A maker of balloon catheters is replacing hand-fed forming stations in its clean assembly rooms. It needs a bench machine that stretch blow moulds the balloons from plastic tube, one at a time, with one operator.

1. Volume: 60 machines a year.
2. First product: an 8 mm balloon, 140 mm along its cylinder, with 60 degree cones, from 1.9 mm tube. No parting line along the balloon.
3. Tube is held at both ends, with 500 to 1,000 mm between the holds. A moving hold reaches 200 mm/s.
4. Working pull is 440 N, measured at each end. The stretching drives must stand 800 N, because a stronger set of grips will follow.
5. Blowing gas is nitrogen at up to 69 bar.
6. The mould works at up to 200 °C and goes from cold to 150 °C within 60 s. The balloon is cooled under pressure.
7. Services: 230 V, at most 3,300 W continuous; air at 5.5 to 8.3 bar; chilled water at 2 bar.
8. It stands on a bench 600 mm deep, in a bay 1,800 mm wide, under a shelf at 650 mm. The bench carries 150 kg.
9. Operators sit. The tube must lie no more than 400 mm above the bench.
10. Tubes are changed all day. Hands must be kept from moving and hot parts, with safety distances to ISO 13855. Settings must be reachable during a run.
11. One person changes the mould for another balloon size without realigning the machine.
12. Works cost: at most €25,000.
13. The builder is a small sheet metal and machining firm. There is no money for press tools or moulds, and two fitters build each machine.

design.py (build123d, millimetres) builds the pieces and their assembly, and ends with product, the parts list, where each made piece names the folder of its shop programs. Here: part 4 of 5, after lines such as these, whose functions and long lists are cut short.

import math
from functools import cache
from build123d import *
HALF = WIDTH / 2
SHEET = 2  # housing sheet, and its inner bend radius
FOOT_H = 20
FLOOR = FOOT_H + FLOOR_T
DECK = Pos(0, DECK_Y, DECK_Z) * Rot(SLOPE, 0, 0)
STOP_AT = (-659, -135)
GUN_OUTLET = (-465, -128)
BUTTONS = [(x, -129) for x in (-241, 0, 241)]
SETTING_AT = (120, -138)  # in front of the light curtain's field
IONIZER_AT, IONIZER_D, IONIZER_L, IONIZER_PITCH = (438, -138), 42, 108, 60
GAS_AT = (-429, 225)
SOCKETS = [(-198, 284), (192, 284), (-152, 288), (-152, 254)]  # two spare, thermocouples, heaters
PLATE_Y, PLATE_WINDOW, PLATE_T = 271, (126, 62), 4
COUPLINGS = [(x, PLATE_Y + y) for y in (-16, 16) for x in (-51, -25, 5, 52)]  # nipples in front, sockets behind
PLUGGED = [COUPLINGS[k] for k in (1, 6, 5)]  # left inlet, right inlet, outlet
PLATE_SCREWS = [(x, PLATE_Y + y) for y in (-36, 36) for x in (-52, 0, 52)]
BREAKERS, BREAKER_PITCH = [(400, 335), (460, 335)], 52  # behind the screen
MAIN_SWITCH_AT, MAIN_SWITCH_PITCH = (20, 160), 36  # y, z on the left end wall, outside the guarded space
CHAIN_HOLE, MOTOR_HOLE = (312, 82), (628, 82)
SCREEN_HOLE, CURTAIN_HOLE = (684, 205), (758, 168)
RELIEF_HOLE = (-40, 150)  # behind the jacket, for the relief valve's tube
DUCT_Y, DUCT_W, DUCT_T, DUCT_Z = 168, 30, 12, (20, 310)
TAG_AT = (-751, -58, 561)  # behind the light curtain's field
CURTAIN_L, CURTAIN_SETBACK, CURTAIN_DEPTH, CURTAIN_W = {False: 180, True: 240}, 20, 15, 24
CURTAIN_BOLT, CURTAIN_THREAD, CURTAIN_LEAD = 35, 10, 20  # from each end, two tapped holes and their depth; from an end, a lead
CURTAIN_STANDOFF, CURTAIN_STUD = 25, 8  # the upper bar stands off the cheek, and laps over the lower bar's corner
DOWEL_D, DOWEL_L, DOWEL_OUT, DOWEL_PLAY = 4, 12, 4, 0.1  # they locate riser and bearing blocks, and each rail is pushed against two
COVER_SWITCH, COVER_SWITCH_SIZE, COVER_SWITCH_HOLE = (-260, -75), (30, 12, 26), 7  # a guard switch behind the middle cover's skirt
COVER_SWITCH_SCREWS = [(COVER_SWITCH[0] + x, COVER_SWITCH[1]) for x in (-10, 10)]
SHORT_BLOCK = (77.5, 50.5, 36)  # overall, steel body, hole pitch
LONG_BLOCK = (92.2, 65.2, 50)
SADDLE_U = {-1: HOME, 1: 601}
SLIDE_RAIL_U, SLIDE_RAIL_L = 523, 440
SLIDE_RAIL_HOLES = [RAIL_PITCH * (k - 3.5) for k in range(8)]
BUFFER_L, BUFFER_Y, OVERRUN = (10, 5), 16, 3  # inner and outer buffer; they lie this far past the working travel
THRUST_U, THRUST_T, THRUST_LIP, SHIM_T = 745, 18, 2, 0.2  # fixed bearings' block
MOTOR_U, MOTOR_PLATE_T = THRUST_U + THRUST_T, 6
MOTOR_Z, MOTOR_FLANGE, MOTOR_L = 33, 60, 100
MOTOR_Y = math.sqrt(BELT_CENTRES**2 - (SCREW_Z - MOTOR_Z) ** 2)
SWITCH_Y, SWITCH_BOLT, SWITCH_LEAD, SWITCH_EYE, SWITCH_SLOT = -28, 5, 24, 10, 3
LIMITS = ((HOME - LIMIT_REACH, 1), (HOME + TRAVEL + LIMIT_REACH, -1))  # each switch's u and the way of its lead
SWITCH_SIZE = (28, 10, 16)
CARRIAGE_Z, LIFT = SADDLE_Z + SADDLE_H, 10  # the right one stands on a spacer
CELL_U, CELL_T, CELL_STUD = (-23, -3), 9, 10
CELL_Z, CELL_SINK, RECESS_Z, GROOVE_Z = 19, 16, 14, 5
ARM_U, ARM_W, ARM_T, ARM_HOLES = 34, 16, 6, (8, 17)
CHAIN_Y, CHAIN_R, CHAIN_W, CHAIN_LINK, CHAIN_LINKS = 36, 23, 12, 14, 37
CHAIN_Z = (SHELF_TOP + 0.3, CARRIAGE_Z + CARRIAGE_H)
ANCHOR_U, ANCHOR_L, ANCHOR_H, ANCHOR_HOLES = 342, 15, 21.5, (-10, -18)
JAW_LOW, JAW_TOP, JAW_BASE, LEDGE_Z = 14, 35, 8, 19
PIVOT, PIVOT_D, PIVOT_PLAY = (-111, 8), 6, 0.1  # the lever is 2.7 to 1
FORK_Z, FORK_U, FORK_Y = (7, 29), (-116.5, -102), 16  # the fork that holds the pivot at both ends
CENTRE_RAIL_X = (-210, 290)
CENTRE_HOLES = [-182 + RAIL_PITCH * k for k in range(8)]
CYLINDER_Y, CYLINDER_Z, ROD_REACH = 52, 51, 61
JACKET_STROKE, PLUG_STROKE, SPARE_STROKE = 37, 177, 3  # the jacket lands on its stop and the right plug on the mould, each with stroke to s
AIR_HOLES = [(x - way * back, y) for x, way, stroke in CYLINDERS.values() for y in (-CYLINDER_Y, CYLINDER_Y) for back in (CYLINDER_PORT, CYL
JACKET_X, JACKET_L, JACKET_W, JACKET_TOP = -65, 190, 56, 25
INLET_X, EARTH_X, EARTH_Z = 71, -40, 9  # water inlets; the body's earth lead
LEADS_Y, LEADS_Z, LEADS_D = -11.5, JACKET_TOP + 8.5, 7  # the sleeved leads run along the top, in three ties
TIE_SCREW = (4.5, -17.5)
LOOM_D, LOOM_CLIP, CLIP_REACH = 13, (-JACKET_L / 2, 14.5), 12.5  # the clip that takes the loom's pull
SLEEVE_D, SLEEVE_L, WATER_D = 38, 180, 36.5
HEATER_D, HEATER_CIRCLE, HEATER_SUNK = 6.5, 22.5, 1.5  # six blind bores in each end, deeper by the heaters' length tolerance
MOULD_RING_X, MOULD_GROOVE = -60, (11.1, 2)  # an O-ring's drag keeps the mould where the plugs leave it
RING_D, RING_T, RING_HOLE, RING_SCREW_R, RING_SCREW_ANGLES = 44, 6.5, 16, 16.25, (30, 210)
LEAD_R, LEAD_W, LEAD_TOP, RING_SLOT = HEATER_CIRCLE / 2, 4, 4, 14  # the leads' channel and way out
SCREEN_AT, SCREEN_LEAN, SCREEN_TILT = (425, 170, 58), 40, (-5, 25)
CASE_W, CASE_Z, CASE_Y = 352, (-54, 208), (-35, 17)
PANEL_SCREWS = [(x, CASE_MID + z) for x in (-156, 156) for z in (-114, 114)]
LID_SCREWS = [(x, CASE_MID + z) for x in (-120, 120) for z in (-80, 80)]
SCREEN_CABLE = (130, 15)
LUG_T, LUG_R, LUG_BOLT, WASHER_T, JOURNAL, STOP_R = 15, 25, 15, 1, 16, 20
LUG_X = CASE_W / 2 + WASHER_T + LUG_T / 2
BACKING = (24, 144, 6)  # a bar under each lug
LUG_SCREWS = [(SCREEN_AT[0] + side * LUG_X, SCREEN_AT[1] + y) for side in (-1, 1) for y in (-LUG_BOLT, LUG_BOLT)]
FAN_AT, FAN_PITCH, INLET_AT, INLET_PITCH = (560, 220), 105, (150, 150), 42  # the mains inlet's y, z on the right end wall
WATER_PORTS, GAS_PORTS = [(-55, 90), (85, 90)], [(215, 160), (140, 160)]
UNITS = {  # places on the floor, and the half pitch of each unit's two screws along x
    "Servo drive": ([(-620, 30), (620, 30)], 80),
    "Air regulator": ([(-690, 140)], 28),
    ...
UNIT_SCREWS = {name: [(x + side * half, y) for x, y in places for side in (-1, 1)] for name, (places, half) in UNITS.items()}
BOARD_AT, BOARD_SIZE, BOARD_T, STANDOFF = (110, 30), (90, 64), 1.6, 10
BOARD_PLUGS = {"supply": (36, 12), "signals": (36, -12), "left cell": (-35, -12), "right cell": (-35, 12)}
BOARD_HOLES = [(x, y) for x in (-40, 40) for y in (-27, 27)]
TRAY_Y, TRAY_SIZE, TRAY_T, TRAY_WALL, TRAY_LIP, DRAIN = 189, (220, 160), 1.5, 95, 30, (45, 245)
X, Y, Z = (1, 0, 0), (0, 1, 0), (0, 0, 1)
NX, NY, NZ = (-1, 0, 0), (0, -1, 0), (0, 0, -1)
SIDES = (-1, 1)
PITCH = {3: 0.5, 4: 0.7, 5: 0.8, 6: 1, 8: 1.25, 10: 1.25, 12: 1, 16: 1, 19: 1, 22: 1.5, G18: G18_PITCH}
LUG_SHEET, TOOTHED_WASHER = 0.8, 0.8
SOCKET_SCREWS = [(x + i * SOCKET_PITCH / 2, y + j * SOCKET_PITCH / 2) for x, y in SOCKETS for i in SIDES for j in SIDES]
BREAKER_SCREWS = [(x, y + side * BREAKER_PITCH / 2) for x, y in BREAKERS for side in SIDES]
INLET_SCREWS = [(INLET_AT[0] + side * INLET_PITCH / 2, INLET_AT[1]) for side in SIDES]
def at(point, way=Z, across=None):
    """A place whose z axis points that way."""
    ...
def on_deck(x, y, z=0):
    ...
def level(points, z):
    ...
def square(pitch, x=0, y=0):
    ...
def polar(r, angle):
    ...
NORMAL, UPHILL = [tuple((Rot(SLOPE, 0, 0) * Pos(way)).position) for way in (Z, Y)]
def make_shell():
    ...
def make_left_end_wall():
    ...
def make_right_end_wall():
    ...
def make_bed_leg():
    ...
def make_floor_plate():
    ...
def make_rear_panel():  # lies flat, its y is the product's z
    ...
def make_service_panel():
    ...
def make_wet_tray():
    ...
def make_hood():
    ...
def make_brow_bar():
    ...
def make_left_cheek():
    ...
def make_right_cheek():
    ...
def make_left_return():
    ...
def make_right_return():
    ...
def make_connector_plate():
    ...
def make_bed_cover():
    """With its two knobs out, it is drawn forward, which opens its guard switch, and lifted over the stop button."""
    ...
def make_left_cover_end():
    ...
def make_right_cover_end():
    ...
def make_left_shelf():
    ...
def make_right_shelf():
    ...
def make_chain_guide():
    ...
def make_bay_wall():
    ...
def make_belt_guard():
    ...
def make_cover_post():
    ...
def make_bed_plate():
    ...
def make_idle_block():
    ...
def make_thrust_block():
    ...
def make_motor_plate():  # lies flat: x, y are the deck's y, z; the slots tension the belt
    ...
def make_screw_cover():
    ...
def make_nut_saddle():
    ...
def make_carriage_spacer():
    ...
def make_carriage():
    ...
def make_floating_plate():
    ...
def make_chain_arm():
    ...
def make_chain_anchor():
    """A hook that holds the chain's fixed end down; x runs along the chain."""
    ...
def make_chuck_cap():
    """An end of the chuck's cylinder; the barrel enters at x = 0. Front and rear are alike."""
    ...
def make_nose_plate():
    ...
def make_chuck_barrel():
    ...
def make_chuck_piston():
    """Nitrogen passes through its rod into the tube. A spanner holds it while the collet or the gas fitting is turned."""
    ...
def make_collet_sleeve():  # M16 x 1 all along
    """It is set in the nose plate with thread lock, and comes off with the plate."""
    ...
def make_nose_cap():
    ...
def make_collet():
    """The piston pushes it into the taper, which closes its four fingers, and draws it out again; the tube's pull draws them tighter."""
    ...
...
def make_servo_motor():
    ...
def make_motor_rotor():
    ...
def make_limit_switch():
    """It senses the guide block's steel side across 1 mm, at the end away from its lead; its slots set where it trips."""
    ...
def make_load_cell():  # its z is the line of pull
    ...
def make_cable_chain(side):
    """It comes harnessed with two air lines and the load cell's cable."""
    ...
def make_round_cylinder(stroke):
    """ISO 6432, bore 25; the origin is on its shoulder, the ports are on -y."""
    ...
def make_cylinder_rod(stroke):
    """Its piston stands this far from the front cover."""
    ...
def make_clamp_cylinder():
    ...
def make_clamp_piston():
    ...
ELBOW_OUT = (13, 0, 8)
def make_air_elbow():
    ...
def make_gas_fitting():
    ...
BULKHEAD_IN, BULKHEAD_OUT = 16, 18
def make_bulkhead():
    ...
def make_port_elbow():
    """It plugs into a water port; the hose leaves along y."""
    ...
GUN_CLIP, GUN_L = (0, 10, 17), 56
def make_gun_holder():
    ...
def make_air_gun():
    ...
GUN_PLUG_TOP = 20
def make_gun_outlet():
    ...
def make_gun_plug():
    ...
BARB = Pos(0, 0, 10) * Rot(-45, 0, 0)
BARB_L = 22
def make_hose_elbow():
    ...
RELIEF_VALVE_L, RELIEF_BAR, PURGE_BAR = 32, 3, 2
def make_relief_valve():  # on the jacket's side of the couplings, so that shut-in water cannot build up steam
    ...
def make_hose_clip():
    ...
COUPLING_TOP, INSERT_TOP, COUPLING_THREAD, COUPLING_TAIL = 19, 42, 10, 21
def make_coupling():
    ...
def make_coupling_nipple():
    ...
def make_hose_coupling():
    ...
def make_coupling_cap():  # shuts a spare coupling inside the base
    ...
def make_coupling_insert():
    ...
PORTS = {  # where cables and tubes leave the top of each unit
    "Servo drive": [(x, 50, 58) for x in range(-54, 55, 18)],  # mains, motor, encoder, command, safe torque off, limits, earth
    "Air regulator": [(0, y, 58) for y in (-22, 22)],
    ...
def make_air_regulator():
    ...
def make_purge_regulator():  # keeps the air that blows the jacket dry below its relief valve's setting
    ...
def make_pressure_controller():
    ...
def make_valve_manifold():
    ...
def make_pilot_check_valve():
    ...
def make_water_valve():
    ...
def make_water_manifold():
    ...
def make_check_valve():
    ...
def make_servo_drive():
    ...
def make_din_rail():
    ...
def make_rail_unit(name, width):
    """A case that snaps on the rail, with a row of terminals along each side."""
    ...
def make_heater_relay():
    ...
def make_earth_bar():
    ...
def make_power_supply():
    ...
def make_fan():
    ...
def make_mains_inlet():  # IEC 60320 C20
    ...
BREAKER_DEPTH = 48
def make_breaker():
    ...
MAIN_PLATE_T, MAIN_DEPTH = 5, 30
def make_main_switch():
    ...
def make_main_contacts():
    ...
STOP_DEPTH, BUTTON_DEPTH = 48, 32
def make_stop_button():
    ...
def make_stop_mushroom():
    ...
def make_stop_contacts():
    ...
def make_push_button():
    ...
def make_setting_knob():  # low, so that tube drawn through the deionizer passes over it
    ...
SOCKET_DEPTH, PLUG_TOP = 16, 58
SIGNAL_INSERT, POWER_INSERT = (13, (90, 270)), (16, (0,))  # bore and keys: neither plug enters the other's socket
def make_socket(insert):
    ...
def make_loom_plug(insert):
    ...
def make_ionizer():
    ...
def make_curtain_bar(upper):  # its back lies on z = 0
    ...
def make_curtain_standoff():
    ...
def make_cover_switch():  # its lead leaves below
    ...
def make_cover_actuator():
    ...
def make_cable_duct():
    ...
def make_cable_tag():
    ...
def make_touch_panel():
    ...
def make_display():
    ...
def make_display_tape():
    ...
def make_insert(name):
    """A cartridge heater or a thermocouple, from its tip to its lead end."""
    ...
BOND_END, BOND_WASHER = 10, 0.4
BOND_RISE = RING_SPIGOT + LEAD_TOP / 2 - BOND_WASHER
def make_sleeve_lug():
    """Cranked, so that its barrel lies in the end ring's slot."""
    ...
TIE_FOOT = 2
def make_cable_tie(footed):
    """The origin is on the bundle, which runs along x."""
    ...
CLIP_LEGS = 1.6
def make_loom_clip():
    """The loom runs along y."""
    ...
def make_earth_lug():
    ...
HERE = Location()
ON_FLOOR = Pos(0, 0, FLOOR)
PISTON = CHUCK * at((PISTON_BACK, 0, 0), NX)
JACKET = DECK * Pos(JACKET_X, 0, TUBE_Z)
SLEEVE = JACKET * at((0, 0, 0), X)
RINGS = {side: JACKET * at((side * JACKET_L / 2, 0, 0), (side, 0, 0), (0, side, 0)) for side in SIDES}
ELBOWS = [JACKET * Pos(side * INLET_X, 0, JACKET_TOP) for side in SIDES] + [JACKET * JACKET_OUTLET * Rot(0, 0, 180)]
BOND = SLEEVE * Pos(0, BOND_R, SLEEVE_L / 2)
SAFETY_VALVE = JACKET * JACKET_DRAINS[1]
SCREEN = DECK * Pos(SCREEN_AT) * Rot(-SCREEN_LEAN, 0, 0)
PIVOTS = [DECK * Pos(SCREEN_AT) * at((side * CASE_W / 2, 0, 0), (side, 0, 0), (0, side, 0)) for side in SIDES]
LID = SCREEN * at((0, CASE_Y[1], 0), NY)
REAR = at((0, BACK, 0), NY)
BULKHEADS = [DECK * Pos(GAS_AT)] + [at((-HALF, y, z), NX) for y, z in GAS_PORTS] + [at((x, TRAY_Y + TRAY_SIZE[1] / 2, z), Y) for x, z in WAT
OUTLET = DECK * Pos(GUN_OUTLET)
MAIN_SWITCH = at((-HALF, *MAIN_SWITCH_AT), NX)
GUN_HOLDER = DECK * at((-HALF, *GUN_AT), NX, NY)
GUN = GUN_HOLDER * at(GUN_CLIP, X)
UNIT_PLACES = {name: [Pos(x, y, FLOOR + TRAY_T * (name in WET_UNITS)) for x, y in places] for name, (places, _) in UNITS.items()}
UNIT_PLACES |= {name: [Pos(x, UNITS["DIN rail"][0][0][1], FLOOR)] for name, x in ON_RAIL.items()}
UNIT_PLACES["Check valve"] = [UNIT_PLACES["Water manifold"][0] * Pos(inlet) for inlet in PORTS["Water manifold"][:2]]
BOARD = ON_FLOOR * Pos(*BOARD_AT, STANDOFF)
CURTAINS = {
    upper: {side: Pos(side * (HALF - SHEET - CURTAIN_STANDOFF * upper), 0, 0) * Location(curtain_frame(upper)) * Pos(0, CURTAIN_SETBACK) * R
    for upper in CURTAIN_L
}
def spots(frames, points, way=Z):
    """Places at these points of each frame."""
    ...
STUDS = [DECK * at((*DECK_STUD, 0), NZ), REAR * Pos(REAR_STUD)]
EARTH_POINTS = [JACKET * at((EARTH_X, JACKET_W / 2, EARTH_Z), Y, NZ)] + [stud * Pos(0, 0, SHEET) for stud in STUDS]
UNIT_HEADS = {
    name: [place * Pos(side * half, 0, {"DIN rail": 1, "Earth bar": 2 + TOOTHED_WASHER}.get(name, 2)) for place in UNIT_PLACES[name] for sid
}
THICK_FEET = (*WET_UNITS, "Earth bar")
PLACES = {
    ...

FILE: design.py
    **{name: [SLEEVE * at((*place, side * (SLEEVE_L / 2 - HEATER_SUNK - length)), (0, 0, side)) for side, place in bores] for name, (_, length, bores) in INSERTS.items()},
    "Mould centre": [SLEEVE],
    "Mould ring": [SLEEVE * Pos(0, 0, MOULD_RING_X)],
    "Left end ring": [RINGS[-1]],
    "Right end ring": [RINGS[1]],
    "Ring screw": [RINGS[side] * Pos(side * x, y, RING_T) for side in SIDES for x, y in RING_SCREWS],
    "Hose elbow": ELBOWS,
    "Relief valve": [SAFETY_VALVE],
    "Hose clip": [elbow * BARB * Pos(0, 0, BARB_L - 9) for elbow in ELBOWS] + spots(DECK, level(PLUGGED, INSERT_TOP - SHEET - 9)),
    "Cable tie": spots(JACKET, [(side * INLET_X, LEADS_Y, LEADS_Z) for side in SIDES]),
    "Footed tie": [JACKET * Pos(0, LEADS_Y, LEADS_Z)],
    "Tie screw": [JACKET * Pos(*TIE_SCREW, JACKET_TOP + TIE_FOOT)],
    "Loom clip": [JACKET * Pos(*LOOM_CLIP, JACKET_TOP)],
    "Clip screw": [JACKET * Pos(*CLIP_SCREW, JACKET_TOP + CLIP_LEGS)],
    # earth points on sleeve, jacket, deck and rear panel
    "Sleeve washer": [BOND],
    "Sleeve lug": [BOND * Pos(0, 0, BOND_WASHER)],
    "Sleeve screw": [BOND * Pos(0, 0, BOND_WASHER + LUG_SHEET)],
    "Earth stud": STUDS,
    "Earth lug": EARTH_POINTS,
    "Earth washer": spots(EARTH_POINTS, [(0, 0, LUG_SHEET)]) + spots(HERE, level(UNIT_SCREWS["Earth bar"], FLOOR + 2)),
    "Earth screw": spots(EARTH_POINTS[:1], [(0, 0, LUG_SHEET + TOOTHED_WASHER)]),
    "Earth nut": spots(EARTH_POINTS[1:], [(0, 0, LUG_SHEET + TOOTHED_WASHER)]),
    # touch screen
    "Screen case": [SCREEN],
    "Touch panel": [SCREEN],
    "Display tape": [SCREEN],
    "Display": [SCREEN],
    "Panel screw": spots(SCREEN, [(x, CASE_Y[0] + SHEET, z) for x, z in PANEL_SCREWS], Y),
    "Screen lid": [LID],
    "Lid screw": spots(LID, level(LID_SCREWS, 0), NZ),
    "Pivot boss": PIVOTS,
    "Friction washer": PIVOTS,
    "Screen lug": [DECK * Pos(SCREEN_AT[0] + side * LUG_X, SCREEN_AT[1]) for side in SIDES],
    "Stop pin": spots(PIVOTS, [(0, STOP_R, WASHER_T + LUG_T - 20)]),
    "Screen knob": spots(PIVOTS, [(0, 0, WASHER_T + LUG_T)]),
    "Lug backing": [DECK * Pos(SCREEN_AT[0] + side * LUG_X, SCREEN_AT[1], -SHEET - BACKING[2]) for side in SIDES],
    "Lug screw": spots(DECK, level(LUG_SCREWS, -SHEET - BACKING[2]), NZ),
    # on the deck and the walls
    "Stop disc": [DECK * Pos(STOP_AT)],
    "Stop button": [DECK * Pos(STOP_AT)],
    "Stop mushroom": [DECK * Pos(STOP_AT)],
    "Stop contacts": spots(DECK, [(*STOP_AT, -SHEET)], NZ),
    "Push button": spots(DECK, level(BUTTONS, 0)),
    "Button nut": spots(DECK, level(BUTTONS, -SHEET), NZ),
    "Setting knob": [DECK * Pos(SETTING_AT)],
    "Setting nut": spots(DECK, [(*SETTING_AT, -SHEET)], NZ),
    "Deionizer": [DECK * Pos(IONIZER_AT)],
    "Deionizer screw": spots(DECK * Pos(IONIZER_AT), [(side * IONIZER_PITCH / 2, 0, -SHEET) for side in SIDES], NZ),
    "Gun holder": [GUN_HOLDER],
    "Air gun": [GUN],
    "Gun outlet": [OUTLET],
    "Gun plug": [OUTLET],
    "Bulkhead": BULKHEADS[:-1],
    "Return valve": BULKHEADS[-1:],
    "Port elbow": spots(BULKHEADS[3:], [(0, 0, BULKHEAD_OUT)]),
    "Bulkhead nut": spots(BULKHEADS[:3] + [OUTLET, GUN_HOLDER], [(0, 0, -SHEET)], NZ) + spots(BULKHEADS[3:], [(0, 0, -TRAY_T)], NZ),
    "Connector plate": [DECK * Pos(0, PLATE_Y, -SHEET - PLATE_T)],
    "Plate screw": spots(DECK, level(PLATE_SCREWS, 0)),
    "Coupling nipple": spots(DECK, level(COUPLINGS[:4], -SHEET)),
    "Hose coupling": spots(DECK, level(PLUGGED[:1], -SHEET)),
    "Coupling": spots(DECK, level(COUPLINGS[4:], -SHEET)),
    "Coupling insert": spots(DECK, level(PLUGGED[1:], -SHEET)),
    "Coupling cap": spots(DECK, [(*place, -SHEET - PLATE_T) for place in COUPLINGS if place not in PLUGGED], NZ),
    "Socket": spots(DECK, level(SOCKETS[:3], 0)),
    "Loom plug": [DECK * Pos(SOCKETS[2])],
    "Heater socket": [DECK * Pos(SOCKETS[3])],
    "Heater plug": [DECK * Pos(SOCKETS[3])],
    "Deck nut": spots(DECK, level(SOCKET_SCREWS + BREAKER_SCREWS + COVER_SWITCH_SCREWS, -SHEET), NZ),
    "Socket screw": spots(DECK, level(SOCKET_SCREWS, 3)),
    "Breaker": spots(DECK, level(BREAKERS, 0)),
    "Breaker screw": spots(DECK, level(BREAKER_SCREWS, 2)),
    "Main switch": [MAIN_SWITCH],
    "Main contacts": [MAIN_SWITCH],
    "Main switch screw": spots(MAIN_SWITCH, level(square(MAIN_SWITCH_PITCH), MAIN_PLATE_T)),
    "Fan": [REAR * Pos(*FAN_AT, SHEET)],
    "Fan screw": spots(REAR, level(square(FAN_PITCH, *FAN_AT), 0), NZ),
    "Fan nut": spots(REAR, level(square(FAN_PITCH, *FAN_AT), SHEET + 25)),
    "Mains inlet": [at((HALF, *INLET_AT), X)],
    "Inlet nut": [at((HALF - SHEET, y, z), NX) for y, z in INLET_SCREWS],
    "Inlet screw": [at((HALF + 3, y, z), X) for y, z in INLET_SCREWS],
    # inside the base
    "Wet tray": [ON_FLOOR * Pos(0, TRAY_Y)],
    **UNIT_PLACES,
    "Unit screw": [head for name in UNITS if name not in THICK_FEET for head in UNIT_HEADS[name]],
    "Long unit screw": [head for name in THICK_FEET for head in UNIT_HEADS[name]],
    "Standoff": spots(BOARD, level(BOARD_HOLES, -STANDOFF)),
    "Amplifier board": [BOARD],
    "Board screw": spots(BOARD, level(BOARD_HOLES, BOARD_T)),
}

SCREWS = {  # set screws, and all screws on the slides, grippers and pulleys, go in with medium thread lock
    "ISO7380 M3x6": ["Guide screw", "Cover screw", "Plate screw", "Panel screw", "Breaker screw", "Board screw", "Corner screw", "Sleeve screw"],
    "ISO7380 M3x8": ["Socket screw", "Inlet screw", "Tie screw"],
    "ISO7380 M4x6": ["Earth screw", "Unit screw"],
    "ISO7380 M4x8": ["Rear screw", "Service screw", "Curtain screw", "Shelf screw", "Lid screw", "Long unit screw", "Clip screw"],
    "ISO7380 M4x10": ["Deionizer screw"],
    "ISO7380 M4x16": ["Nut screw", "Main switch screw"],
    "ISO7380 M4x20": ["Pad screw"],
    "ISO7380 M4x30": ["Fan screw"],
    "ISO7380 M5x8": ["Hood screw"],
    "ISO7380 M5x10": ["Floor screw", "Post screw", "Cover end screw"],
    "ISO7380 M5x16": ["Lug screw"],
    "ISO7380 M6x16": ["Bed screw", "Leg screw"],
    "ISO10642 M3x8": ["Mini rail screw"],
    "ISO10642 M3x16": ["Ring screw"],
    "ISO4026 M2.5x8": ["Head pin"],  # with a thread lock for 230 C
    "ISO4026 M4x6": ["Pulley screw"],
    "ISO4026 M4x8": ["Plug screw"],
    "ISO4026 M4x12": ["Overload screw"],
    "ISO4762 M3x8": ["Float screw"],
    "ISO4762 M3x12": ["Arm screw", "Chain screw"],
    "ISO4762 M3x20": ["Left chain bolt", "Switch screw"],
    "ISO4762 M3x25": ["Anchor screw"],
    "ISO4762 M3x30": ["Right chain bolt", "Cover switch screw"],
    "ISO4762 M4x10": ["Gripper screw"],
    "ISO4762 M4x12": ["Motor plate screw"],
    "ISO4762 M4x16": ["Holder screw", "Crash screw"],
    "ISO4762 M4x20": ["Motor screw"],
    "ISO4762 M4x30": ["Jacket stop"],
    "ISO4762 M4x35": ["Cell screw"],
    "ISO4762 M5x12": ["Table screw"],
    "ISO4762 M5x20": ["Slide rail screw"],
    "ISO4762 M5x25": ["Bracket screw", "Yoke screw"],
    "ISO4762 M5x30": ["Pedestal screw"],
    "ISO4762 M5x35": ["Rear tie screw"],
    "ISO4762 M5x40": ["Front tie screw", "Clamp screw"],
    "ISO4762 M5x50": ["Short carriage screw"],
    "ISO4762 M5x55": ["Centre rail screw"],
    "ISO4762 M5x60": ["Carriage screw"],
    "ISO4762 M5x70": ["Long carriage screw", "Holder post screw"],
}
SCREW_CODE = {name: code for code, names in SCREWS.items() for name in names}


def placed(name, piece=None):
    """Every copy of a piece; a screw is known by its name."""
    return [place * (piece or make_screw(SCREW_CODE[name])) for place in PLACES[name]]


def copies(*names):
    return [f"{name}-{k + 1}" for name in names for k in range(len(PLACES[name]))]


def sided(side, *names):
    """The left or the right half of the copies."""
    return [copy for name in names for k, copy in enumerate(copies(name)) if (2 * k >= len(PLACES[name])) == (side > 0)]


def numbered(name, *numbers):
    return [f"{name}-{k}" for k in numbers]


def point(place, *local):
    return [round(v, 3) for v in (place * Pos(*local)).position]


def way_of(place, way=Z):
    return [round(v, 6) for v in (Location(place.wrapped) * Pos(way)).position - place.position]


# ---------------------------------------------------------------- cables, tubes and hoses
MAINS, EARTH, SIGNAL, MOTOR_LEAD = (7, "black rubber"), (3, "#7fae2a plastic"), (3, "#55585c plastic"), (5, "#e07818 plastic")
AIR, AIR_MAIN, GAS, WATER = (3.2, "#b3201c plastic"), (6, "#2f6fc0 plastic"), (3.2, "#e4e9ee plastic"), (6, "#dfe6ea plastic")
HOSE, LOOM, LEAD_OUT, PANEL_CORD, GUN_LINE = (10, "#d5dfe6 plastic"), (LOOM_D, "black rubber"), (2.5, "black rubber"), (5, "black rubber"), (3.2, "black rubber")
LEADS = (LEADS_D, "black rubber")


def through(body, p, way):
    return [body, [round(v, 2) for v in p], [round(v, 4) for v in way.normalized()]]


def run(kind, *corners, body="frame"):
    """Straight runs between corners, each corner rounded to a radius of 3.5 diameters."""
    corners = [Vector(*c) for c in corners]
    ways = [(b - a).normalized() for a, b in zip(corners, corners[1:])]
    points = [through(body, corners[0], ways[0])]
    for corner, before, after in zip(corners[1:], ways, ways[1:]):
        reach = 3.5 * kind[0] * math.tan(math.radians(before.get_angle(after) / 2))
        points += [through(body, corner - before * reach, before), through(body, corner + after * reach, after)] if reach > 0.3 else [through(body, corner, after)]
    return {"d": kind[0], "finish": kind[1], "through": points + [through(body, corners[-1], ways[-1])]}


def sweep_through(kind, first, last, *stretches):
    """A line that hangs free: its first and last direction, and (body, points) along it."""
    marks = [(body, Vector(*p)) for body, points in stretches for p in points]
    ways = [(b[1] - a[1]).normalized() for a, b in zip(marks, marks[1:])]
    ways = [Vector(*first)] + [a + b for a, b in zip(ways, ways[1:])] + [Vector(*last)]
    return {"d": kind[0], "finish": kind[1], "through": [through(body, p, way) for (body, p), way in zip(marks, ways)]}


def deck(*points):
    return [on_deck(*p) for p in points]


def port(name, k, copy=0, rise=50):
    """Corners from a unit's terminal straight up."""
    x, y, z = point(UNIT_PLACES[name][copy], *PORTS[name][k])
    return [(x, y, z), (x, y, z + rise)]


def under(x, y, top, drop=45):
    """Corners from a point at the deck straight into the base."""
    return deck((x, y, top), (x, y, min(top, 0) - drop))


def inside(place, depth, more=45, x=0):
    """Corners from the back of a wall fitting inward."""
    return [point(place, x, 0, -depth), point(place, x, 0, -depth - more)]


def link(kind, start, end, *between):
    return run(kind, *start, *between, *end[::-1])


def board_plug(name):
    return [point(BOARD, *BOARD_PLUGS[name], z) for z in (BOARD_T, 70)]


def coil(axis, d, turns, steps=4):
    """Points of a coiled line round an axis."""
    spine = Spline(*axis)
    points = []
    for k in range(turns * steps + 1):
        t = k / (turns * steps)
        side = (spine % t).cross(Vector(Y)).normalized()
        a, b = polar(d / 2, 360 * k / steps)
        points.append(tuple(spine @ t + side * a + (spine % t).cross(side) * b))
    return points

def power_cables():
    inlet = PLACES["Mains inlet"][0]
    breaker = [[under(x, y + side * 10, -BREAKER_DEPTH) for side in SIDES] for x, y in BREAKERS]
    heater_socket = [under(SOCKETS[3][0] + dx, SOCKETS[3][1] + dy, -SOCKET_DEPTH, 60) for dx, dy in [*square(10), (0, 0)]]
    straps = [[point(lug, 0, y, 2) for y in (15, 40)] for lug in EARTH_POINTS[1:]]
    return [
        link(MAINS, inside(inlet, 24, 60, 7), inside(MAIN_SWITCH, MAIN_DEPTH, 45, 10), (670, 100, 205), (-650, 100, 205)),
        link(MAINS, inside(MAIN_SWITCH, MAIN_DEPTH, 60, -10), breaker[0][1], (-630, 88, 195), (340, 88, 195)),
        link(EARTH, inside(inlet, 24, 20, -7), port("Earth bar", 2)),
        link(MAINS, breaker[0][0], port("Terminal row", 3, rise=90)),
        link(MAINS, port("Terminal row", 4, rise=110), breaker[1][1]),
        link(MAINS, breaker[1][0], port("Leakage breaker", 1, rise=90)),
        link(MAINS, port("Leakage breaker", 0, rise=100), port("Contactor", 2, rise=95)),
        link(MAINS, port("Terminal row", 0, rise=80), port("Power supply", 1, rise=100)),
        link(MAINS, port("Terminal row", 2, rise=90), port("Servo drive", 0, 1, 70)),
        link(MAINS, port("Terminal row", 1, rise=115), port("Servo drive", 0, 0, 110)),
        link(MAINS, port("Contactor", 3), port("Heater relay", 3, 2, 90)),
        *[link(MAINS, port("Heater relay", 3, k + 1, 40), port("Heater relay", 3, k, 40)) for k in range(2)],
        *[link(MOTOR_LEAD, port("Heater relay", 1, k, 130 + 12 * k), heater_socket[k]) for k in range(3)],
        link(EARTH, port("Earth bar", 1, rise=105), heater_socket[3]),
        link(MOTOR_LEAD, heater_socket[4], port("Contactor", 1, rise=95), (0, 130, 190)),  # the heaters' common return
        link(EARTH, port("Earth bar", 0, rise=135), port("Power supply", 2, rise=125)),
        *[link(EARTH, port("Earth bar", 5 + k, rise=150 - 60 * k), port("Servo drive", 6, k, 100 - 55 * k)) for k in range(2)],
        link(EARTH, port("Earth bar", 3, rise=120), straps[0]),
        link(EARTH, port("Earth bar", 4, rise=70), straps[1], (640, 255, 150)),
        link(SIGNAL, port("Power supply", 0, rise=70), port("Control terminals", 0), (460, 60, 105)),
        link(SIGNAL, port("Control terminals", 6, rise=100), port("Controller", 9, rise=60)),
        link(SIGNAL, port("Control terminals", 3, rise=90), port("Safety relay", 2, rise=25)),
        link(SIGNAL, port("Control terminals", 2, rise=105), port("Temperature limiter", 0, rise=45)),
        *[link((2, colour), port("Control terminals", 10 + k), inside(PLACES["Fan"][0] * Rot(180, 0, 0) * Pos(6 * k - 3, 59.5), 25, 30)) for k, colour in enumerate(("red plastic", "black plastic"))],
        link(SIGNAL, port("Control terminals", 1, rise=120), board_plug("supply"), (300, 60, 160)),
    ]


def curtain_lead(side, end):
    """Corners from the back of an upper bar, near its lower or upper end, half way to the cheek."""
    return [point(CURTAINS[True][side], side * end * (CURTAIN_L[True] / 2 - CURTAIN_LEAD), 0, z) for z in (0, -CURTAIN_STANDOFF / 2)]


def control_cables():
    front = [under(x, y, -BUTTON_DEPTH) for x, y in BUTTONS]
    x, y = CURTAIN_HOLE
    cascade = {side: [point(bar, side * (CURTAIN_L[False] / 2 - CURTAIN_LEAD), CURTAIN_DEPTH / 2 + out, CURTAIN_STANDOFF / 2) for out in (0, 15)] for side, bar in CURTAINS[False].items()}
    duct = HALF - SHEET - DUCT_T / 2
    cables = [
        link(SIGNAL, under(*STOP_AT, -STOP_DEPTH), port("Safety relay", 0, rise=30), (-300, -200, 60), (100, -200, 60), (400, -60, 150)),
        link(SIGNAL, front[0], port("Safety relay", 1, rise=40), (-200, 0, 130)),
        link(SIGNAL, under(*COVER_SWITCH, 0, 60), port("Safety relay", 8, rise=55), (-200, 20, 150)),
        link(SIGNAL, front[1], port("Controller", 0), (100, -170, 100)),
        link(SIGNAL, front[2], port("Controller", 1)),
        link(SIGNAL, under(*SETTING_AT, -BUTTON_DEPTH), port("Controller", 5, rise=60)),
        link(SIGNAL, under(*IONIZER_AT, 0, 70), port("Controller", 8), (430, -40, 130)),
        link(SIGNAL, port("Safety relay", 3, rise=30), port("Temperature limiter", 1, rise=35)),
        link(SIGNAL, port("Temperature limiter", 3, rise=35), port("Contactor", 4, rise=60)),
        link(SIGNAL, port("Temperature limiter", 2, rise=60), under(SOCKETS[2][0] + 4, SOCKETS[2][1], -SOCKET_DEPTH, 60)),
        *[link(SIGNAL, port("Safety relay", 6, rise=45 + 30 * k), port("Servo drive", 4, k, 120)) for k in range(2)],
        link(SIGNAL, port("Safety relay", 7, rise=30), port("Controller", 19, rise=55)),
        link(SIGNAL, port("Safety relay", 5, rise=50), port("Valve manifold", 11, rise=130)),
        link(SIGNAL, port("Safety relay", 5, rise=65), port("Pressure controller", 2, rise=135)),
        link(SIGNAL, port("Controller", 7, rise=75), port("Servo drive", 3, 1, 100)),
        link(SIGNAL, port("Controller", 2, rise=75), port("Servo drive", 3, 0, 90)),
        *[link(SIGNAL, port("Controller", 16 + k, rise=30), port("Heater relay", 0, k, 80)) for k in range(3)],
        link(SIGNAL, port("Controller", 10), port("Valve manifold", 11, rise=100)),
        link(SIGNAL, port("Controller", 11, rise=70), port("Pressure controller", 2, rise=115)),
        *[link(SIGNAL, port("Controller", 12 + k, rise=60), port("Water valve", 2, k, 85)) for k in range(2)],
        link(SIGNAL, port("Controller", 3, rise=30), board_plug("signals")),
        link(SIGNAL, port("Controller", 14, rise=90), under(*SOCKETS[2], -SOCKET_DEPTH, 70)),
        link(SIGNAL, port("Safety relay", 4, rise=70), deck((duct, y, DUCT_Z[1]), (duct, y, 12), (x, y, 12), (x, y, -50))),
        link(SIGNAL, deck((duct, y, DUCT_Z[1]), (duct, y, DUCT_Z[1] + 12)), curtain_lead(1, 1)),
        link(SIGNAL, deck((duct, y + 6, DUCT_Z[1]), (duct, y + 6, DUCT_Z[1] + 14)), curtain_lead(-1, 1), (760, -58, 577), (-675, -58, 577), (-698, -59, 566), (-724, *TAG_AT[1:]), TAG_AT, (-786, *TAG_AT[1:])),
        *[link(SIGNAL, cascade[side], curtain_lead(side, -1)) for side in SIDES],
    ]
    for source, side in ((port("Controller", 15, rise=100), -1), (port("Control terminals", 7, rise=130), 1)):  # the touch panel's data and supply
        hole = [(SCREEN_HOLE[0], SCREEN_HOLE[1] + 2.6 * side, z) for z in (-45, 0)]
        bow = [(x, y + 2.6 * side, z) for x, y, z in ((680, 210, 24), (655, 222, 48), (600, 242, 50))]
        lid = [point(LID, SCREEN_CABLE[0] + 2.6 * side, SCREEN_CABLE[1], z) for z in (-30, CASE_Y[1] - 3)]
        cable = link(PANEL_CORD, source, deck(*hole[::-1]))
        cable["through"] += sweep_through(PANEL_CORD, NORMAL, way_of(LID), ("frame", deck(hole[1], *bow)), ("screen", lid))["through"][1:]
        cables.append(cable)
    for side in SIDES:
        k, (u, y) = side > 0, MOTOR_HOLE
        for kind, terminal, dy, dz in ((MOTOR_LEAD, 1, 3, -8), (SIGNAL, 2, -3, 8)):
            plug = (side * (MOTOR_U - MOTOR_L - 8), MOTOR_Y + 10, MOTOR_Z + dz)
            cables.append(link(kind, port("Servo drive", terminal, k, 70), deck(plug, (side * u, y + dy, plug[2]), (side * u, y + dy, -60))))
        for n, (u, way) in enumerate(LIMITS):
            lead = deck((side * (u + way * SWITCH_SIZE[0] / 2), SWITCH_Y, 8), *[(side * (u + way * SWITCH_LEAD), y, z) for y, z in ((SWITCH_Y, 8), (SWITCH_Y, -60), (110, -70))])
            cables.append(link(LEAD_OUT, lead, port("Servo drive", 5, k, 60 + 10 * n)))
    for x, y in AIR_HOLES[2:4] + AIR_HOLES[6:]:  # reed switches of the rear cylinders
        cables.append(link(LEAD_OUT, deck((x, y + 3, CYLINDER_Z - 27), (x, y + 3, -50), (x, 120, -60)), port("Controller", 6, rise=80)))
    return cables


def chain_lines(side):
    """Two air lines and the load cell's cable, up to the chain's fixed end and on from its moving end."""
    body, k, (u, y) = ("left carriage", "right carriage")[side > 0], side > 0, CHAIN_HOLE
    sources = [(AIR, port("Valve manifold", 4 * k + n, rise=60 + 10 * n), 3.3 * (2 * n - 1)) for n in range(2)] + [(SIGNAL, board_plug(("left cell", "right cell")[k]), 0)]
    end, top = side * (SADDLE_U[side] + ARM_U - ANCHOR_L / 2), CHAIN_Z[1] - 3
    lines = [link(kind, source, deck((side * (ANCHOR_U - ANCHOR_L / 2), y + dy, top), (side * u, y + dy, top), (side * u, y + dy, -60))) for kind, source, dy in sources]
    cell = side * (SADDLE_U[side] + sum(CELL_U) / 2)
    height = CARRIAGE_Z + LIFT * k + CELL_Z
    lines.append(run(LEAD_OUT, *deck((end, CHAIN_Y - 3, top - 3), (cell, CHAIN_Y - 3, height), (cell, 10, height)), body=body))
    bows = {
        -1: [[(-331, -2, 160), (-346, 18, 146), (-352, 34, 112)], [(-309, 23, 168), (-332, 32, 160), (-340, 39, 120)]],
        1: [[(585, 16, 131), (598, 33, 104)], [(584, 4, 122), (589, 28, 113), (600, 39, 95)]],
    }[side]
    for n, bow in enumerate(bows):
        elbow = PLACES["Air elbow"][2 * k + n]
        lines.append(sweep_through(AIR, way_of(elbow, X), (side, 0, 0), (body, [point(elbow, *ELBOW_OUT), *deck(*bow, (end, CHAIN_Y + 3.3 * n, top))])))
    return lines


def fluid_lines():
    gas_out, gas_in, air_in, water_in, water_out = BULKHEADS
    tail = [under(x, y, -SHEET - COUPLING_TAIL, 60) for x, y in PLUGGED]
    lines = [
        link(AIR_MAIN, inside(air_in, BULKHEAD_IN, 40), port("Air regulator", 0, rise=70)),
        link(AIR_MAIN, port("Air regulator", 1, rise=55), port("Valve manifold", 10, rise=85)),
        link(AIR, port("Valve manifold", 8, rise=40), port("Purge regulator", 0, rise=66)),
        link(AIR, port("Purge regulator", 1, rise=66), port("Water valve", 0, 1, 62)),  # the second water valve blows the jacket dry after cooling
        link(AIR, port("Valve manifold", 9, rise=80), inside(OUTLET, BULKHEAD_IN, 40), (-440, -20, 130)),
        link(GAS, inside(gas_in, BULKHEAD_IN), port("Pressure controller", 0, rise=85)),
        link(GAS, port("Pressure controller", 1, rise=100), inside(gas_out, BULKHEAD_IN)),
        link(WATER, inside(water_in, BULKHEAD_IN)[:1], port("Water valve", 1, 0, WATER_PORTS[0][1] - FLOOR - TRAY_T - PORTS["Water valve"][1][2])),
        *[link(WATER, port("Water valve", k, k, 65), port("Check valve", 0, 1 - k, 35)) for k in range(2)],
        *[link(WATER, port("Water manifold", 2 + k, rise=100), tail[k]) for k in range(2)],
        link(WATER, tail[2], inside(water_out, BULKHEAD_IN, 35), (WATER_PORTS[1][0], 205, 170)),
        *[link(AIR, port("Valve manifold", 2 + 4 * k + n, rise=30 + 10 * n), port("Pilot check valve", n, k, 56 + 10 * n)) for k in range(2) for n in range(2)],
    ]
    for n, (x, y) in enumerate(AIR_HOLES):
        lines.append(link(AIR, deck((x, y - 1.5, CYLINDER_Z - 27), (x, y - 1.5, -45 - 4 * (n % 4)), (x, 120, -60)), port("Pilot check valve", 2 + n % 2, n // 4, 85 + 5 * (n % 4))))
    return lines


def hanging_lines():
    down, barb = [-v for v in NORMAL], [elbow * BARB for elbow in ELBOWS]
    bows = [
        [(-152, 45, 196), (-170, 105, 219), (-136, 170, 214), (-70, 228, 162), (-33, 253, 95)],
        [(-17, 48, 188), (-62, 100, 196), (-84, 160, 202), (-63, 225, 190), (-8, 279, 112)],
        [(-66, 74, 117), (-68, 85, 180), (-84, 122, 229), (-86, 185, 229), (-56, 255, 152), (-29, 285, 80)],
    ]
    lines = [
        sweep_through(HOSE, way_of(start), down, ("jacket", [point(start, 0, 0, BARB_L), on_deck(*bow[0])]), ("frame", deck(*bow[1:], (*end, INSERT_TOP - SHEET))))
        for start, bow, end in zip(barb, bows, PLUGGED)
    ]
    clip = [point(JACKET, LOOM_CLIP[0], LOOM_CLIP[1] + side * 5, LEADS_Z) for side in SIDES]
    arch = deck((-188, 92, 187), (-207, 150, 203), (-194, 200, 190), (-165, 240, 138))
    loom = sweep_through(LOOM, UPHILL, down, ("jacket", [clip[1], on_deck(-165, 50, 160)]), ("frame", arch + deck((*SOCKETS[3], PLUG_TOP))))
    loom["through"].insert(0, through("jacket", clip[0], Vector(UPHILL)))
    slot, bundle, left_tie = JACKET_L / 2 + LEAD_TOP / 2, *[point(JACKET, x, LEADS_Y, LEADS_Z) for x in (INLET_X + 8, 1 - INLET_X)]
    lug, body_lug = PLACES["Sleeve lug"][0], EARTH_POINTS[0]
    lines += [
        loom,
        sweep_through(MAINS, way_of(DECK, (-0.3, 0.9, 0.3)), down, ("frame", arch[:1] + deck((-197, 160, 196), (-184, 220, 186), (-160, 272, 130), (*SOCKETS[2], PLUG_TOP)))),  # the thermocouples' branch
        run(LEADS, bundle, left_tie, body="jacket"),
        run(LEADS, left_tie, point(JACKET, LOOM_CLIP[0], LEADS_Y, LEADS_Z), clip[1], body="jacket"),
        *[  # heaters' and thermocouples' leads, in glass sleeving
            run(LEAD_OUT, point(JACKET, side * slot, y, LEAD_R), point(JACKET, side * slot, y, LEADS_Z), end, body="jacket") for side, end in zip(SIDES, (clip[1], bundle)) for y in (-4, 4)
        ],
        run(EARTH, point(lug, 0, BOND_END, BOND_RISE), point(lug, 0, BOND_END + 14, BOND_RISE), point(JACKET, INLET_X, LEADS_Y, LEADS_Z), body="jacket"),
        run(EARTH, point(body_lug, 0, 15, 2), point(JACKET, LOOM_CLIP[0], JACKET_W / 2 + 2, EARTH_Z), point(JACKET, LOOM_CLIP[0], JACKET_W / 2 + 2, LEADS_Z), clip[1], body="jacket"),
        sweep_through(GAS, NX, down, ("chuck piston", [point(PISTON, 0, 0, -13), *deck((-374, 2, 126), (-425, 15, 141), (-472, 45, 165), (-499, 90, 190))]), ("frame", deck((-498, 125, 206), (-479, 160, 202), (-450, 195, 160), (-432, 220, 85), (*GAS_AT, BULKHEAD_OUT)))),
    ]
    blow_off = sweep_through(WATER, way_of(SAFETY_VALVE), down, ("jacket", [point(SAFETY_VALVE, 0, 0, RELIEF_VALVE_L), on_deck(-93, 75, 72)]), ("frame", deck((-72, 122, 58), (-46, 146, 32), (*RELIEF_HOLE, 0))))
    blow_off["through"] += link(WATER, under(*RELIEF_HOLE, 0, 60), [(*DRAIN, FLOOR + TRAY_T), (*DRAIN, 150)])["through"][1:]  # PTFE, open over the wet tray's drain
    lines.append(blow_off)
    spiral = coil([(-753, -277, 152), (-733, -283, 129), (-700, -283, 113), (-658, -281, 106), (-615, -282, 111), (-585, -283, 124), (-556, -281, 144), (-529, -262, 160)], 12, 66)
    start = [point(GUN, 0, 0, GUN_L), *deck((-808, -163, 3), (-790, -170, 7), (-770, -177, 6))]
    lines.append(sweep_through(GUN_LINE, way_of(GUN), down, ("frame", start + spiral + deck((-502, -134, 19), (-476, -130, 33), (*GUN_OUTLET, GUN_PLUG_TOP)))))
    return lines


if __name__ == "__main__":
    assembly = Compound(children=[
        *placed("Shell", make_shell()),  # Shell
        *placed("Left end wall", make_left_end_wall()),  # Left end wall
        *placed("Right end wall", make_right_end_wall()),  # Right end wall
        *placed("Bed leg", make_bed_leg()),  # Bed leg
        *placed("Hood nut", make_clinch_nut(5)),  # Hood nut
        *placed("Floor nut", make_clinch_nut(5)),  # Floor nut
        *placed("Floor plate", make_floor_plate()),  # Floor plate
        *placed("Floor screw"),  # Floor screw
        *placed("Foot", make_stud_mount(38, FOOT_H, 6, 8)),  # Foot
        *placed("Rear panel", make_rear_panel()),  # Rear panel
        *placed("Rear nut", make_clinch_nut(4)),  # Rear nut
        *placed("Rear screw"),  # Rear screw
        *placed("Service panel", make_service_panel()),  # Service panel
        *placed("Service nut", make_clinch_nut(4)),  # Service nut
        *placed("Service screw"),  # Service screw
        *placed("Hood", make_hood()),  # Hood
        *placed("Brow bar", make_brow_bar()),  # Brow bar
        *placed("Left cheek", make_left_cheek()),  # Left cheek
        *placed("Right cheek", make_right_cheek()),  # Right cheek
        *placed("Left return", make_left_return()),  # Left return
        *placed("Right return", make_right_return()),  # Right return
        *placed("Hood screw"),  # Hood screw
        *placed("Lower curtain bar", make_curtain_bar(False)),  # Lower curtain bar
        *placed("Upper curtain bar", make_curtain_bar(True)),  # Upper curtain bar
        *placed("Curtain standoff", make_curtain_standoff()),  # Curtain standoff
        *placed("Curtain screw"),  # Curtain screw
        *placed("Cable duct", make_cable_duct()),  # Cable duct
        *placed("Cable tag", make_cable_tag()),  # Cable tag
        *placed("Bed cover", make_bed_cover()),  # Bed cover
        *placed("Cover post", make_cover_post()),  # Cover post
        *placed("Post screw"),  # Post screw
        *placed("Cover knob", make_knob(17, 14, 12, 3, 5, 10)),  # Cover knob
        *placed("Cover switch", make_cover_switch()),  # Cover switch
        *placed("Cover switch screw"),  # Cover switch screw
        *placed("Cover actuator", make_cover_actuator()),  # Cover actuator
        *placed("Left cover end", make_left_cover_end()),  # Left cover end
        *placed("Right cover end", make_right_cover_end()),  # Right cover end
        *placed("Cover end screw"),  # Cover end screw
        *placed("Corner nut", make_clinch_nut(3)),  # Corner nut
        *placed("Corner screw"),  # Corner screw
        *placed("Left shelf", make_left_shelf()),  # Left shelf
        *placed("Right shelf", make_right_shelf()),  # Right shelf
        *placed("Bay wall", make_bay_wall()),  # Bay wall
        *placed("Belt guard", make_belt_guard()),  # Belt guard
        *placed("Shelf nut", make_clinch_nut(4)),  # Shelf nut
        *placed("Shelf screw"),  # Shelf screw
        *placed("Chain guide", make_chain_guide()),  # Chain guide
        *placed("Guide nut", make_clinch_nut(3)),  # Guide nut
        *placed("Guide screw"),  # Guide screw
        *placed("Grommet", make_grommet()),  # Grommet
        *placed("Bed plate", make_bed_plate()),  # Bed plate
        *placed("Bed screw"),  # Bed screw
        *placed("Bed dowel", make_dowel(DOWEL_D, DOWEL_L)),  # Bed dowel
        *placed("Leg screw"),  # Leg screw
        *placed("Slide rail", make_rail(-SLIDE_RAIL_L / 2, SLIDE_RAIL_L / 2, SLIDE_RAIL_HOLES)),  # Slide rail
        *placed("Slide rail screw"),  # Slide rail screw
        *placed("Slide block", make_guide_block(SHORT_BLOCK, True)),  # Slide block
        *placed("Limit switch", make_limit_switch()),  # Limit switch
        *placed("Switch screw"),  # Switch screw
        *placed("Ball screw", make_ball_screw()),  # Ball screw
        *placed("Ball nut", make_ball_nut()),  # Ball nut
        *placed("Nut saddle", make_nut_saddle()),  # Nut saddle
        *placed("Nut screw"),  # Nut screw
        *placed("Idle block", make_idle_block()),  # Idle block
        *placed("Thrust block", make_thrust_block()),  # Thrust block
        *placed("Pedestal screw"),  # Pedestal screw
        *placed("Inner buffer", make_stud_mount(8, BUFFER_L[0], 3, 6)),  # Inner buffer
        *placed("Outer buffer", make_stud_mount(8, BUFFER_L[1], 3, 6)),  # Outer buffer
        *placed("Idle bearing inner", make_ring(8, 12.5, 7)),  # Idle bearing inner
        *placed("Idle bearing outer", make_ring(12.7, 22, 7)),  # Idle bearing outer
        *placed("Circlip", make_circlip()),  # Circlip
        *placed("Bearing shim", make_ring(19, 25.9, SHIM_T)),  # Bearing shim
        *placed("Thrust bearing inner", make_ring(10, 15.1, 8)),  # Thrust bearing inner
        *placed("Thrust bearing outer", make_ring(15.3, 26, 8)),  # Thrust bearing outer
        *placed("Lock nut", make_lock_nut()),  # Lock nut
        *placed("Motor plate", make_motor_plate()),  # Motor plate
        *placed("Motor plate screw"),  # Motor plate screw
        *placed("Servo motor", make_servo_motor()),  # Servo motor
        *placed("Motor rotor", make_motor_rotor()),  # Motor rotor
        *placed("Motor screw"),  # Motor screw
        *placed("Motor nut", make_nut(4, 7, 3.2)),  # Motor nut
        *placed("Screw pulley", make_pulley(8)),  # Screw pulley
        *placed("Motor pulley", make_pulley(11)),  # Motor pulley
        *placed("Pulley screw"),  # Pulley screw
        *placed("Belt", make_belt()),  # Belt
        *placed("Screw cover", make_screw_cover()),  # Screw cover
        *placed("Cover screw"),  # Cover screw
        *placed("Carriage spacer", make_carriage_spacer()),  # Carriage spacer
        *placed("Carriage", make_carriage()),  # Carriage
        *placed("Short carriage screw"),  # Short carriage screw
        *placed("Carriage screw"),  # Carriage screw
        *placed("Long carriage screw"),  # Long carriage screw
        *placed("Mini rail", make_mini_rail()),  # Mini rail
        *placed("Mini block", make_mini_block()),  # Mini block
        *placed("Mini rail screw"),  # Mini rail screw
        *placed("Floating plate", make_floating_plate()),  # Floating plate
        *placed("Float screw"),  # Float screw
        *placed("Gripper screw"),  # Gripper screw
        *placed("Load cell", make_load_cell()),  # Load cell
        *placed("Cell nut", make_nut(4, 7, 3.2)),  # Cell nut
        *placed("Cell screw"),  # Cell screw
        *placed("Overload screw"),  # Overload screw
        *placed("Crash screw"),  # Crash screw
        *placed("Chain arm", make_chain_arm()),  # Chain arm
        *placed("Arm screw"),  # Arm screw
        *placed("Chain spacer", make_ring(3.2, 6, LIFT)),  # Chain spacer
        *placed("Left cable chain", make_cable_chain(-1)),  # Left cable chain
        *placed("Right cable chain", make_cable_chain(1)),  # Right cable chain
        *placed("Chain anchor", make_chain_anchor()),  # Chain anchor
        *placed("Anchor nut", make_clinch_nut(3)),  # Anchor nut
        *placed("Anchor screw"),  # Anchor screw
        *placed("Chain screw"),  # Chain screw
        *placed("Left chain bolt"),  # Left chain bolt
        *placed("Right chain bolt"),  # Right chain bolt
        *placed("Chain nut", make_nut(3, 5.5, 2.4)),  # Chain nut
        *placed("Chuck cap", make_chuck_cap()),  # Chuck cap
        *placed("Chuck barrel", make_chuck_barrel()),  # Chuck barrel
        *placed("Barrel seal", make_o_ring(43.5, 1.5)),  # Barrel seal
        *placed("Chuck piston", make_chuck_piston()),  # Chuck piston
        *placed("Piston seal", make_o_ring(37.5, 1.5)),  # Piston seal
        *placed("Rod seal", make_o_ring(7.5, 1.5)),  # Rod seal
        *placed("Nose plate", make_nose_plate()),  # Nose plate
        *placed("Rear tie screw"),  # Rear tie screw
        *placed("Front tie screw"),  # Front tie screw
        *placed("Collet sleeve", make_collet_sleeve()),  # Collet sleeve
        *placed("Tube seal", make_tube_seal()),  # Tube seal
        *placed("Collet", make_collet()),  # Collet
        *placed("Nose cap", make_nose_cap()),  # Nose cap
        *placed("Gas fitting", make_gas_fitting()),  # Gas fitting
        *placed("Air elbow", make_air_elbow()),  # Air elbow
        *placed("Clamp body", make_clamp_body()),  # Clamp body
        *placed("Clamp jaw", make_clamp_jaw()),  # Clamp jaw
        *placed("Jaw pivot", make_dowel(PIVOT_D, JAW_TOP - FORK_Z[0])),  # Jaw pivot
        *placed("Jaw anvil", make_jaw_anvil()),  # Jaw anvil
        *placed("Jaw spring", make_jaw_spring()),  # Jaw spring
        *placed("Jaw pad", make_jaw_pad()),  # Jaw pad
        *placed("Pad screw"),  # Pad screw
        *placed("Clamp cylinder", make_clamp_cylinder()),  # Clamp cylinder
        *placed("Clamp piston", make_clamp_piston()),  # Clamp piston
        *placed("Clamp screw"),  # Clamp screw
        *placed("Rail riser", make_rail_riser()),  # Rail riser
        *placed("Riser dowel", make_dowel(DOWEL_D, DOWEL_L)),  # Riser dowel
        *placed("Centre rail", make_rail(*CENTRE_RAIL_X, CENTRE_HOLES)),  # Centre rail
        *placed("Centre rail screw"),  # Centre rail screw
        *placed("Centre block", make_guide_block(LONG_BLOCK, False)),  # Centre block
        *placed("Block seal", make_block_seal()),  # Block seal
        *placed("Jacket cradle", make_jacket_cradle()),  # Jacket cradle
        *placed("Plug slide", make_plug_slide()),  # Plug slide
        *placed("Table screw"),  # Table screw
        *placed("Rod yoke", make_rod_yoke()),  # Rod yoke
        *placed("Yoke screw"),  # Yoke screw
        *placed("Cylinder bracket", make_cylinder_bracket()),  # Cylinder bracket
        *placed("Bracket screw"),  # Bracket screw
        *placed("Jacket cylinder", make_round_cylinder(JACKET_STROKE + SPARE_STROKE)),  # Jacket cylinder
        *placed("Jacket rod", make_cylinder_rod(JACKET_STROKE)),  # Jacket rod
        *placed("Plug cylinder", make_round_cylinder(PLUG_STROKE + SPARE_STROKE)),  # Plug cylinder
        *placed("Plug rod", make_cylinder_rod(PLUG_STROKE + SPARE_STROKE)),  # Plug rod
        *placed("Cylinder nut", make_nut(22, 27, 8)),  # Cylinder nut
        *placed("Inner rod nut", make_nut(10, 16, 5)),  # Inner rod nut
        *placed("Outer rod nut", make_nut(10, 16, 5)),  # Outer rod nut
        *placed("Holder post", make_holder_post()),  # Holder post
        *placed("Holder post screw"),  # Holder post screw
        *placed("Left plug holder", make_left_plug_holder()),  # Left plug holder
        *placed("Right plug holder", make_right_plug_holder()),  # Right plug holder
        *placed("Holder screw"),  # Holder screw
        *placed("Long plug stem", make_long_plug_stem()),  # Long plug stem
        *placed("Plug stem", make_plug_stem()),  # Plug stem
        *placed("Plug head", make_plug_head()),  # Plug head
        *placed("Head pin"),  # Head pin
        *placed("Jacket stop"),  # Jacket stop
        *placed("Stop nut", make_nut(4, 7, 3.2)),  # Stop nut
        *placed("Plug screw"),  # Plug screw
        *placed("Cradle dowel", make_dowel(6, 20)),  # Cradle dowel
        *placed("Thumb screw", make_knob(20, 6, 10, 2, 5, 16)),  # Thumb screw
        *placed("Jacket body", make_jacket_body()),  # Jacket body
        *placed("Heater sleeve", make_heater_sleeve()),  # Heater sleeve
        *placed("Jacket seal", make_o_ring(35, 1.8)),  # Jacket seal
        *placed("End heater", make_insert("End heater")),  # End heater
        *placed("Centre heater", make_insert("Centre heater")),  # Centre heater
        *placed("End thermocouple", make_insert("End thermocouple")),  # End thermocouple
        *placed("Centre thermocouple", make_insert("Centre thermocouple")),  # Centre thermocouple
        *placed("Mould centre", make_mould_centre()),  # Mould centre
        *placed("Mould ring", make_o_ring(11, 1.5)),  # Mould ring
        *placed("Left end ring", make_left_end_ring()),  # Left end ring
        *placed("Right end ring", make_right_end_ring()),  # Right end ring
        *placed("Ring screw"),  # Ring screw
        *placed("Hose elbow", make_hose_elbow()),  # Hose elbow
        *placed("Relief valve", make_relief_valve()),  # Relief valve
        *placed("Hose clip", make_hose_clip()),  # Hose clip
        *placed("Cable tie", make_cable_tie(False)),  # Cable tie
        *placed("Footed tie", make_cable_tie(True)),  # Footed tie
        *placed("Tie screw"),  # Tie screw
        *placed("Loom clip", make_loom_clip()),  # Loom clip
        *placed("Clip screw"),  # Clip screw
        *placed("Sleeve washer", make_ring(3.2, 6, BOND_WASHER)),  # Sleeve washer
        *placed("Sleeve lug", make_sleeve_lug()),  # Sleeve lug
        *placed("Sleeve screw"),  # Sleeve screw
        *placed("Earth stud", make_earth_stud()),  # Earth stud
        *placed("Earth lug", make_earth_lug()),  # Earth lug
        *placed("Earth washer", make_ring(4.3, 8, TOOTHED_WASHER)),  # Earth washer
        *placed("Earth screw"),  # Earth screw
        *placed("Earth nut", make_nut(4, 7, 3.2)),  # Earth nut
        *placed("Screen case", make_screen_case()),  # Screen case
        *placed("Touch panel", make_touch_panel()),  # Touch panel
        *placed("Display tape", make_display_tape()),  # Display tape
        *placed("Display", make_display()),  # Display
        *placed("Panel screw"),  # Panel screw
        *placed("Screen lid", make_screen_lid()),  # Screen lid
        *placed("Lid screw"),  # Lid screw
        *placed("Pivot boss", make_pivot_boss()),  # Pivot boss
        *placed("Friction washer", make_ring(JOURNAL + 0.3, 32, WASHER_T)),  # Friction washer
        *placed("Screen lug", make_screen_lug()),  # Screen lug
        *placed("Stop pin", make_dowel(4, 20)),  # Stop pin
        *placed("Screen knob", make_knob(50, 18, 22, 6, 8, 16, fluted=False)),  # Screen knob
        *placed("Lug backing", make_lug_backing()),  # Lug backing
        *placed("Lug screw"),  # Lug screw
        *placed("Stop disc", make_ring(22.3, 60, 1)),  # Stop disc
        *placed("Stop button", make_stop_button()),  # Stop button
        *placed("Stop mushroom", make_stop_mushroom()),  # Stop mushroom
        *placed("Stop contacts", make_stop_contacts()),  # Stop contacts
        *placed("Push button", make_push_button()),  # Push button
        *placed("Button nut", make_nut(19, 22, 3)),  # Button nut
        *placed("Setting knob", make_setting_knob()),  # Setting knob
        *placed("Setting nut", make_nut(22, 27, 5)),  # Setting nut
        *placed("Deionizer", make_ionizer()),  # Deionizer
        *placed("Deionizer screw"),  # Deionizer screw
        *placed("Gun holder", make_gun_holder()),  # Gun holder

        *placed("Air gun", make_air_gun()),  # Air gun
        *placed("Gun outlet", make_gun_outlet()),  # Gun outlet
        *placed("Gun plug", make_gun_plug()),  # Gun plug
        *placed("Bulkhead", make_bulkhead()),  # Bulkhead
        *placed("Return valve", make_bulkhead()),  # Return valve
        *placed("Port elbow", make_port_elbow()),  # Port elbow
        *placed("Bulkhead nut", make_nut(12, 17, 4)),  # Bulkhead nut
        *placed("Connector plate", make_connector_plate()),  # Connector plate
        *placed("Plate screw"),  # Plate screw
        *placed("Coupling nipple", make_coupling_nipple()),  # Coupling nipple
        *placed("Hose coupling", make_hose_coupling()),  # Hose coupling
        *placed("Coupling", make_coupling()),  # Coupling
        *placed("Coupling insert", make_coupling_insert()),  # Coupling insert
        *placed("Coupling cap", make_coupling_cap()),  # Coupling cap
        *placed("Socket", make_socket(SIGNAL_INSERT)),  # Socket
        *placed("Loom plug", make_loom_plug(SIGNAL_INSERT)),  # Loom plug
        *placed("Heater socket", make_socket(POWER_INSERT)),  # Heater socket
        *placed("Heater plug", make_loom_plug(POWER_INSERT)),  # Heater plug
        *placed("Deck nut", make_clinch_nut(3)),  # Deck nut
        *placed("Socket screw"),  # Socket screw
        *placed("Breaker", make_breaker()),  # Breaker
        *placed("Breaker screw"),  # Breaker screw
        *placed("Main switch", make_main_switch()),  # Main switch
        *placed("Main contacts", make_main_contacts()),  # Main contacts
        *placed("Main switch screw"),  # Main switch screw
        *placed("Fan", make_fan()),  # Fan
        *placed("Fan screw"),  # Fan screw
        *placed("Fan nut", make_nut(4, 7, 3.2)),  # Fan nut
        *placed("Mains inlet", make_mains_inlet()),  # Mains inlet
        *placed("Inlet nut", make_clinch_nut(3)),  # Inlet nut
        *placed("Inlet screw"),  # Inlet screw
        *placed("Wet tray", make_wet_tray()),  # Wet tray
        *placed("Servo drive", make_servo_drive()),  # Servo drive
        *placed("Air regulator", make_air_regulator()),  # Air regulator
        *placed("Purge regulator", make_purge_regulator()),  # Purge regulator
        *placed("Pressure controller", make_pressure_controller()),  # Pressure controller
        *placed("Valve manifold", make_valve_manifold()),  # Valve manifold
        *placed("Pilot check valve", make_pilot_check_valve()),  # Pilot check valve
        *placed("Water valve", make_water_valve()),  # Water valve
        *placed("Water manifold", make_water_manifold()),  # Water manifold
        *placed("Check valve", make_check_valve()),  # Check valve
        *placed("DIN rail", make_din_rail()),  # DIN rail
        *placed("Heater relay", make_heater_relay()),  # Heater relay
        *placed("Earth bar", make_earth_bar()),  # Earth bar
        *placed("Power supply", make_power_supply()),  # Power supply
        *placed("Temperature limiter", make_rail_unit("Temperature limiter", 45)),  # Temperature limiter
        *placed("Leakage breaker", make_rail_unit("Leakage breaker", 36)),  # Leakage breaker
        *placed("Controller", make_rail_unit("Controller", 130)),  # Controller
        *placed("Safety relay", make_rail_unit("Safety relay", 44)),  # Safety relay
        *placed("Contactor", make_rail_unit("Contactor", 44)),  # Contactor
        *placed("Terminal row", make_rail_unit("Terminal row", 40)),  # Terminal row
        *placed("Control terminals", make_rail_unit("Control terminals", 74)),  # Control terminals
        *placed("Unit screw"),  # Unit screw
        *placed("Long unit screw"),  # Long unit screw
        *placed("Standoff", make_standoff()),  # Standoff
        *placed("Amplifier board", make_amplifier_board()),  # Amplifier board
        *placed("Board screw"),  # Board screw
    ])

    STEEL, ALUMINIUM, STAINLESS, BRONZE = "steel DC01", "aluminium 6061-T6", "stainless steel 303", "phosphor bronze"
    WHITE, BLUE, BLACK = "#eef0f2 paint", "#0b2250 paint", "black plastic"
    MADE = {
        (STEEL, WHITE): ["Shell", "Left end wall", "Right end wall", "Rear panel", "Service panel", "Hood", "Left cheek", "Right cheek", "Left return", "Right return", "Screen case", "Screen lid"],
        ("mild steel S235", WHITE): ["Brow bar", "Pivot boss"],
        (STEEL, BLUE): ["Bed cover", "Left cover end", "Right cover end", "Left shelf", "Right shelf", "Bay wall", "Chain guide", "Belt guard"],
        (STEEL, "zinc steel"): ["Bed leg", "Lug backing"],
        ("galvanised steel DX51D", "zinc steel"): ["Floor plate"],
        ("stainless steel 304", "stainless steel"): ["Wet tray", "Screw cover", "Jaw spring"],
        (ALUMINIUM, "aluminium"): [
            "Bed plate", "Cover post", "Idle block", "Thrust block", "Motor plate", "Nut saddle", "Carriage spacer", "Carriage", "Floating plate", "Chain arm", "Chain anchor", "Chuck cap", "Nose plate",
            "Clamp body", "Clamp jaw", "Rail riser", "Cylinder bracket",
        ],
        (ALUMINIUM, "#6f6a63 anodised"): ["Holder post", "Plug slide", "Jacket cradle", "Rod yoke", "Left plug holder", "Right plug holder"],
        (ALUMINIUM, "#34322f anodised"): ["Jacket body", "Connector plate"],
        (ALUMINIUM, WHITE): ["Screen lug"],
        (STAINLESS, "stainless steel"): ["Chuck barrel", "Chuck piston", "Collet sleeve", "Left end ring", "Right end ring"],
        ("stainless steel 420", "stainless steel"): ["Collet", "Jaw pad"],
        ("brass C360", "brass"): ["Nose cap"],
        (BRONZE, "bronze"): ["Heater sleeve", "Mould centre", "Plug head"],
        ("PPS-GF40", "#c9bf9a plastic"): ["Long plug stem", "Plug stem"],
        ("FR4", "green plastic"): ["Amplifier board"],
    }

    def thread(male, m, start, way, length, pitch=None):
        return {"male": male, "d": m, "pitch": pitch or PITCH[m], "from": list(start), "to": list(Vector(start) + Vector(way) * length)}

    def stud(m, length, start=0, pitch=None):
        return [thread(True, m, (0, 0, start), NZ, length, pitch)]

    def taps(m, points, way, depth, pitch=None):
        return [thread(False, m, p, way, depth, pitch) for p in points]

    def unit(name, finish, grams, threads=(), material="steel"):
        return {"bought": name, "finish": finish, "material": material, "grams": grams, **({"threads": threads} if threads else {})}

    O = (0, 0, 0)
    SLIDE_GUIDE, CENTRE_GUIDE = f"profile rail and carriage 20, standard, {SLIDE_RAIL_L} long, 17.8 kN", "profile rail and two carriages 20, long, 500 long, 21.2 kN"
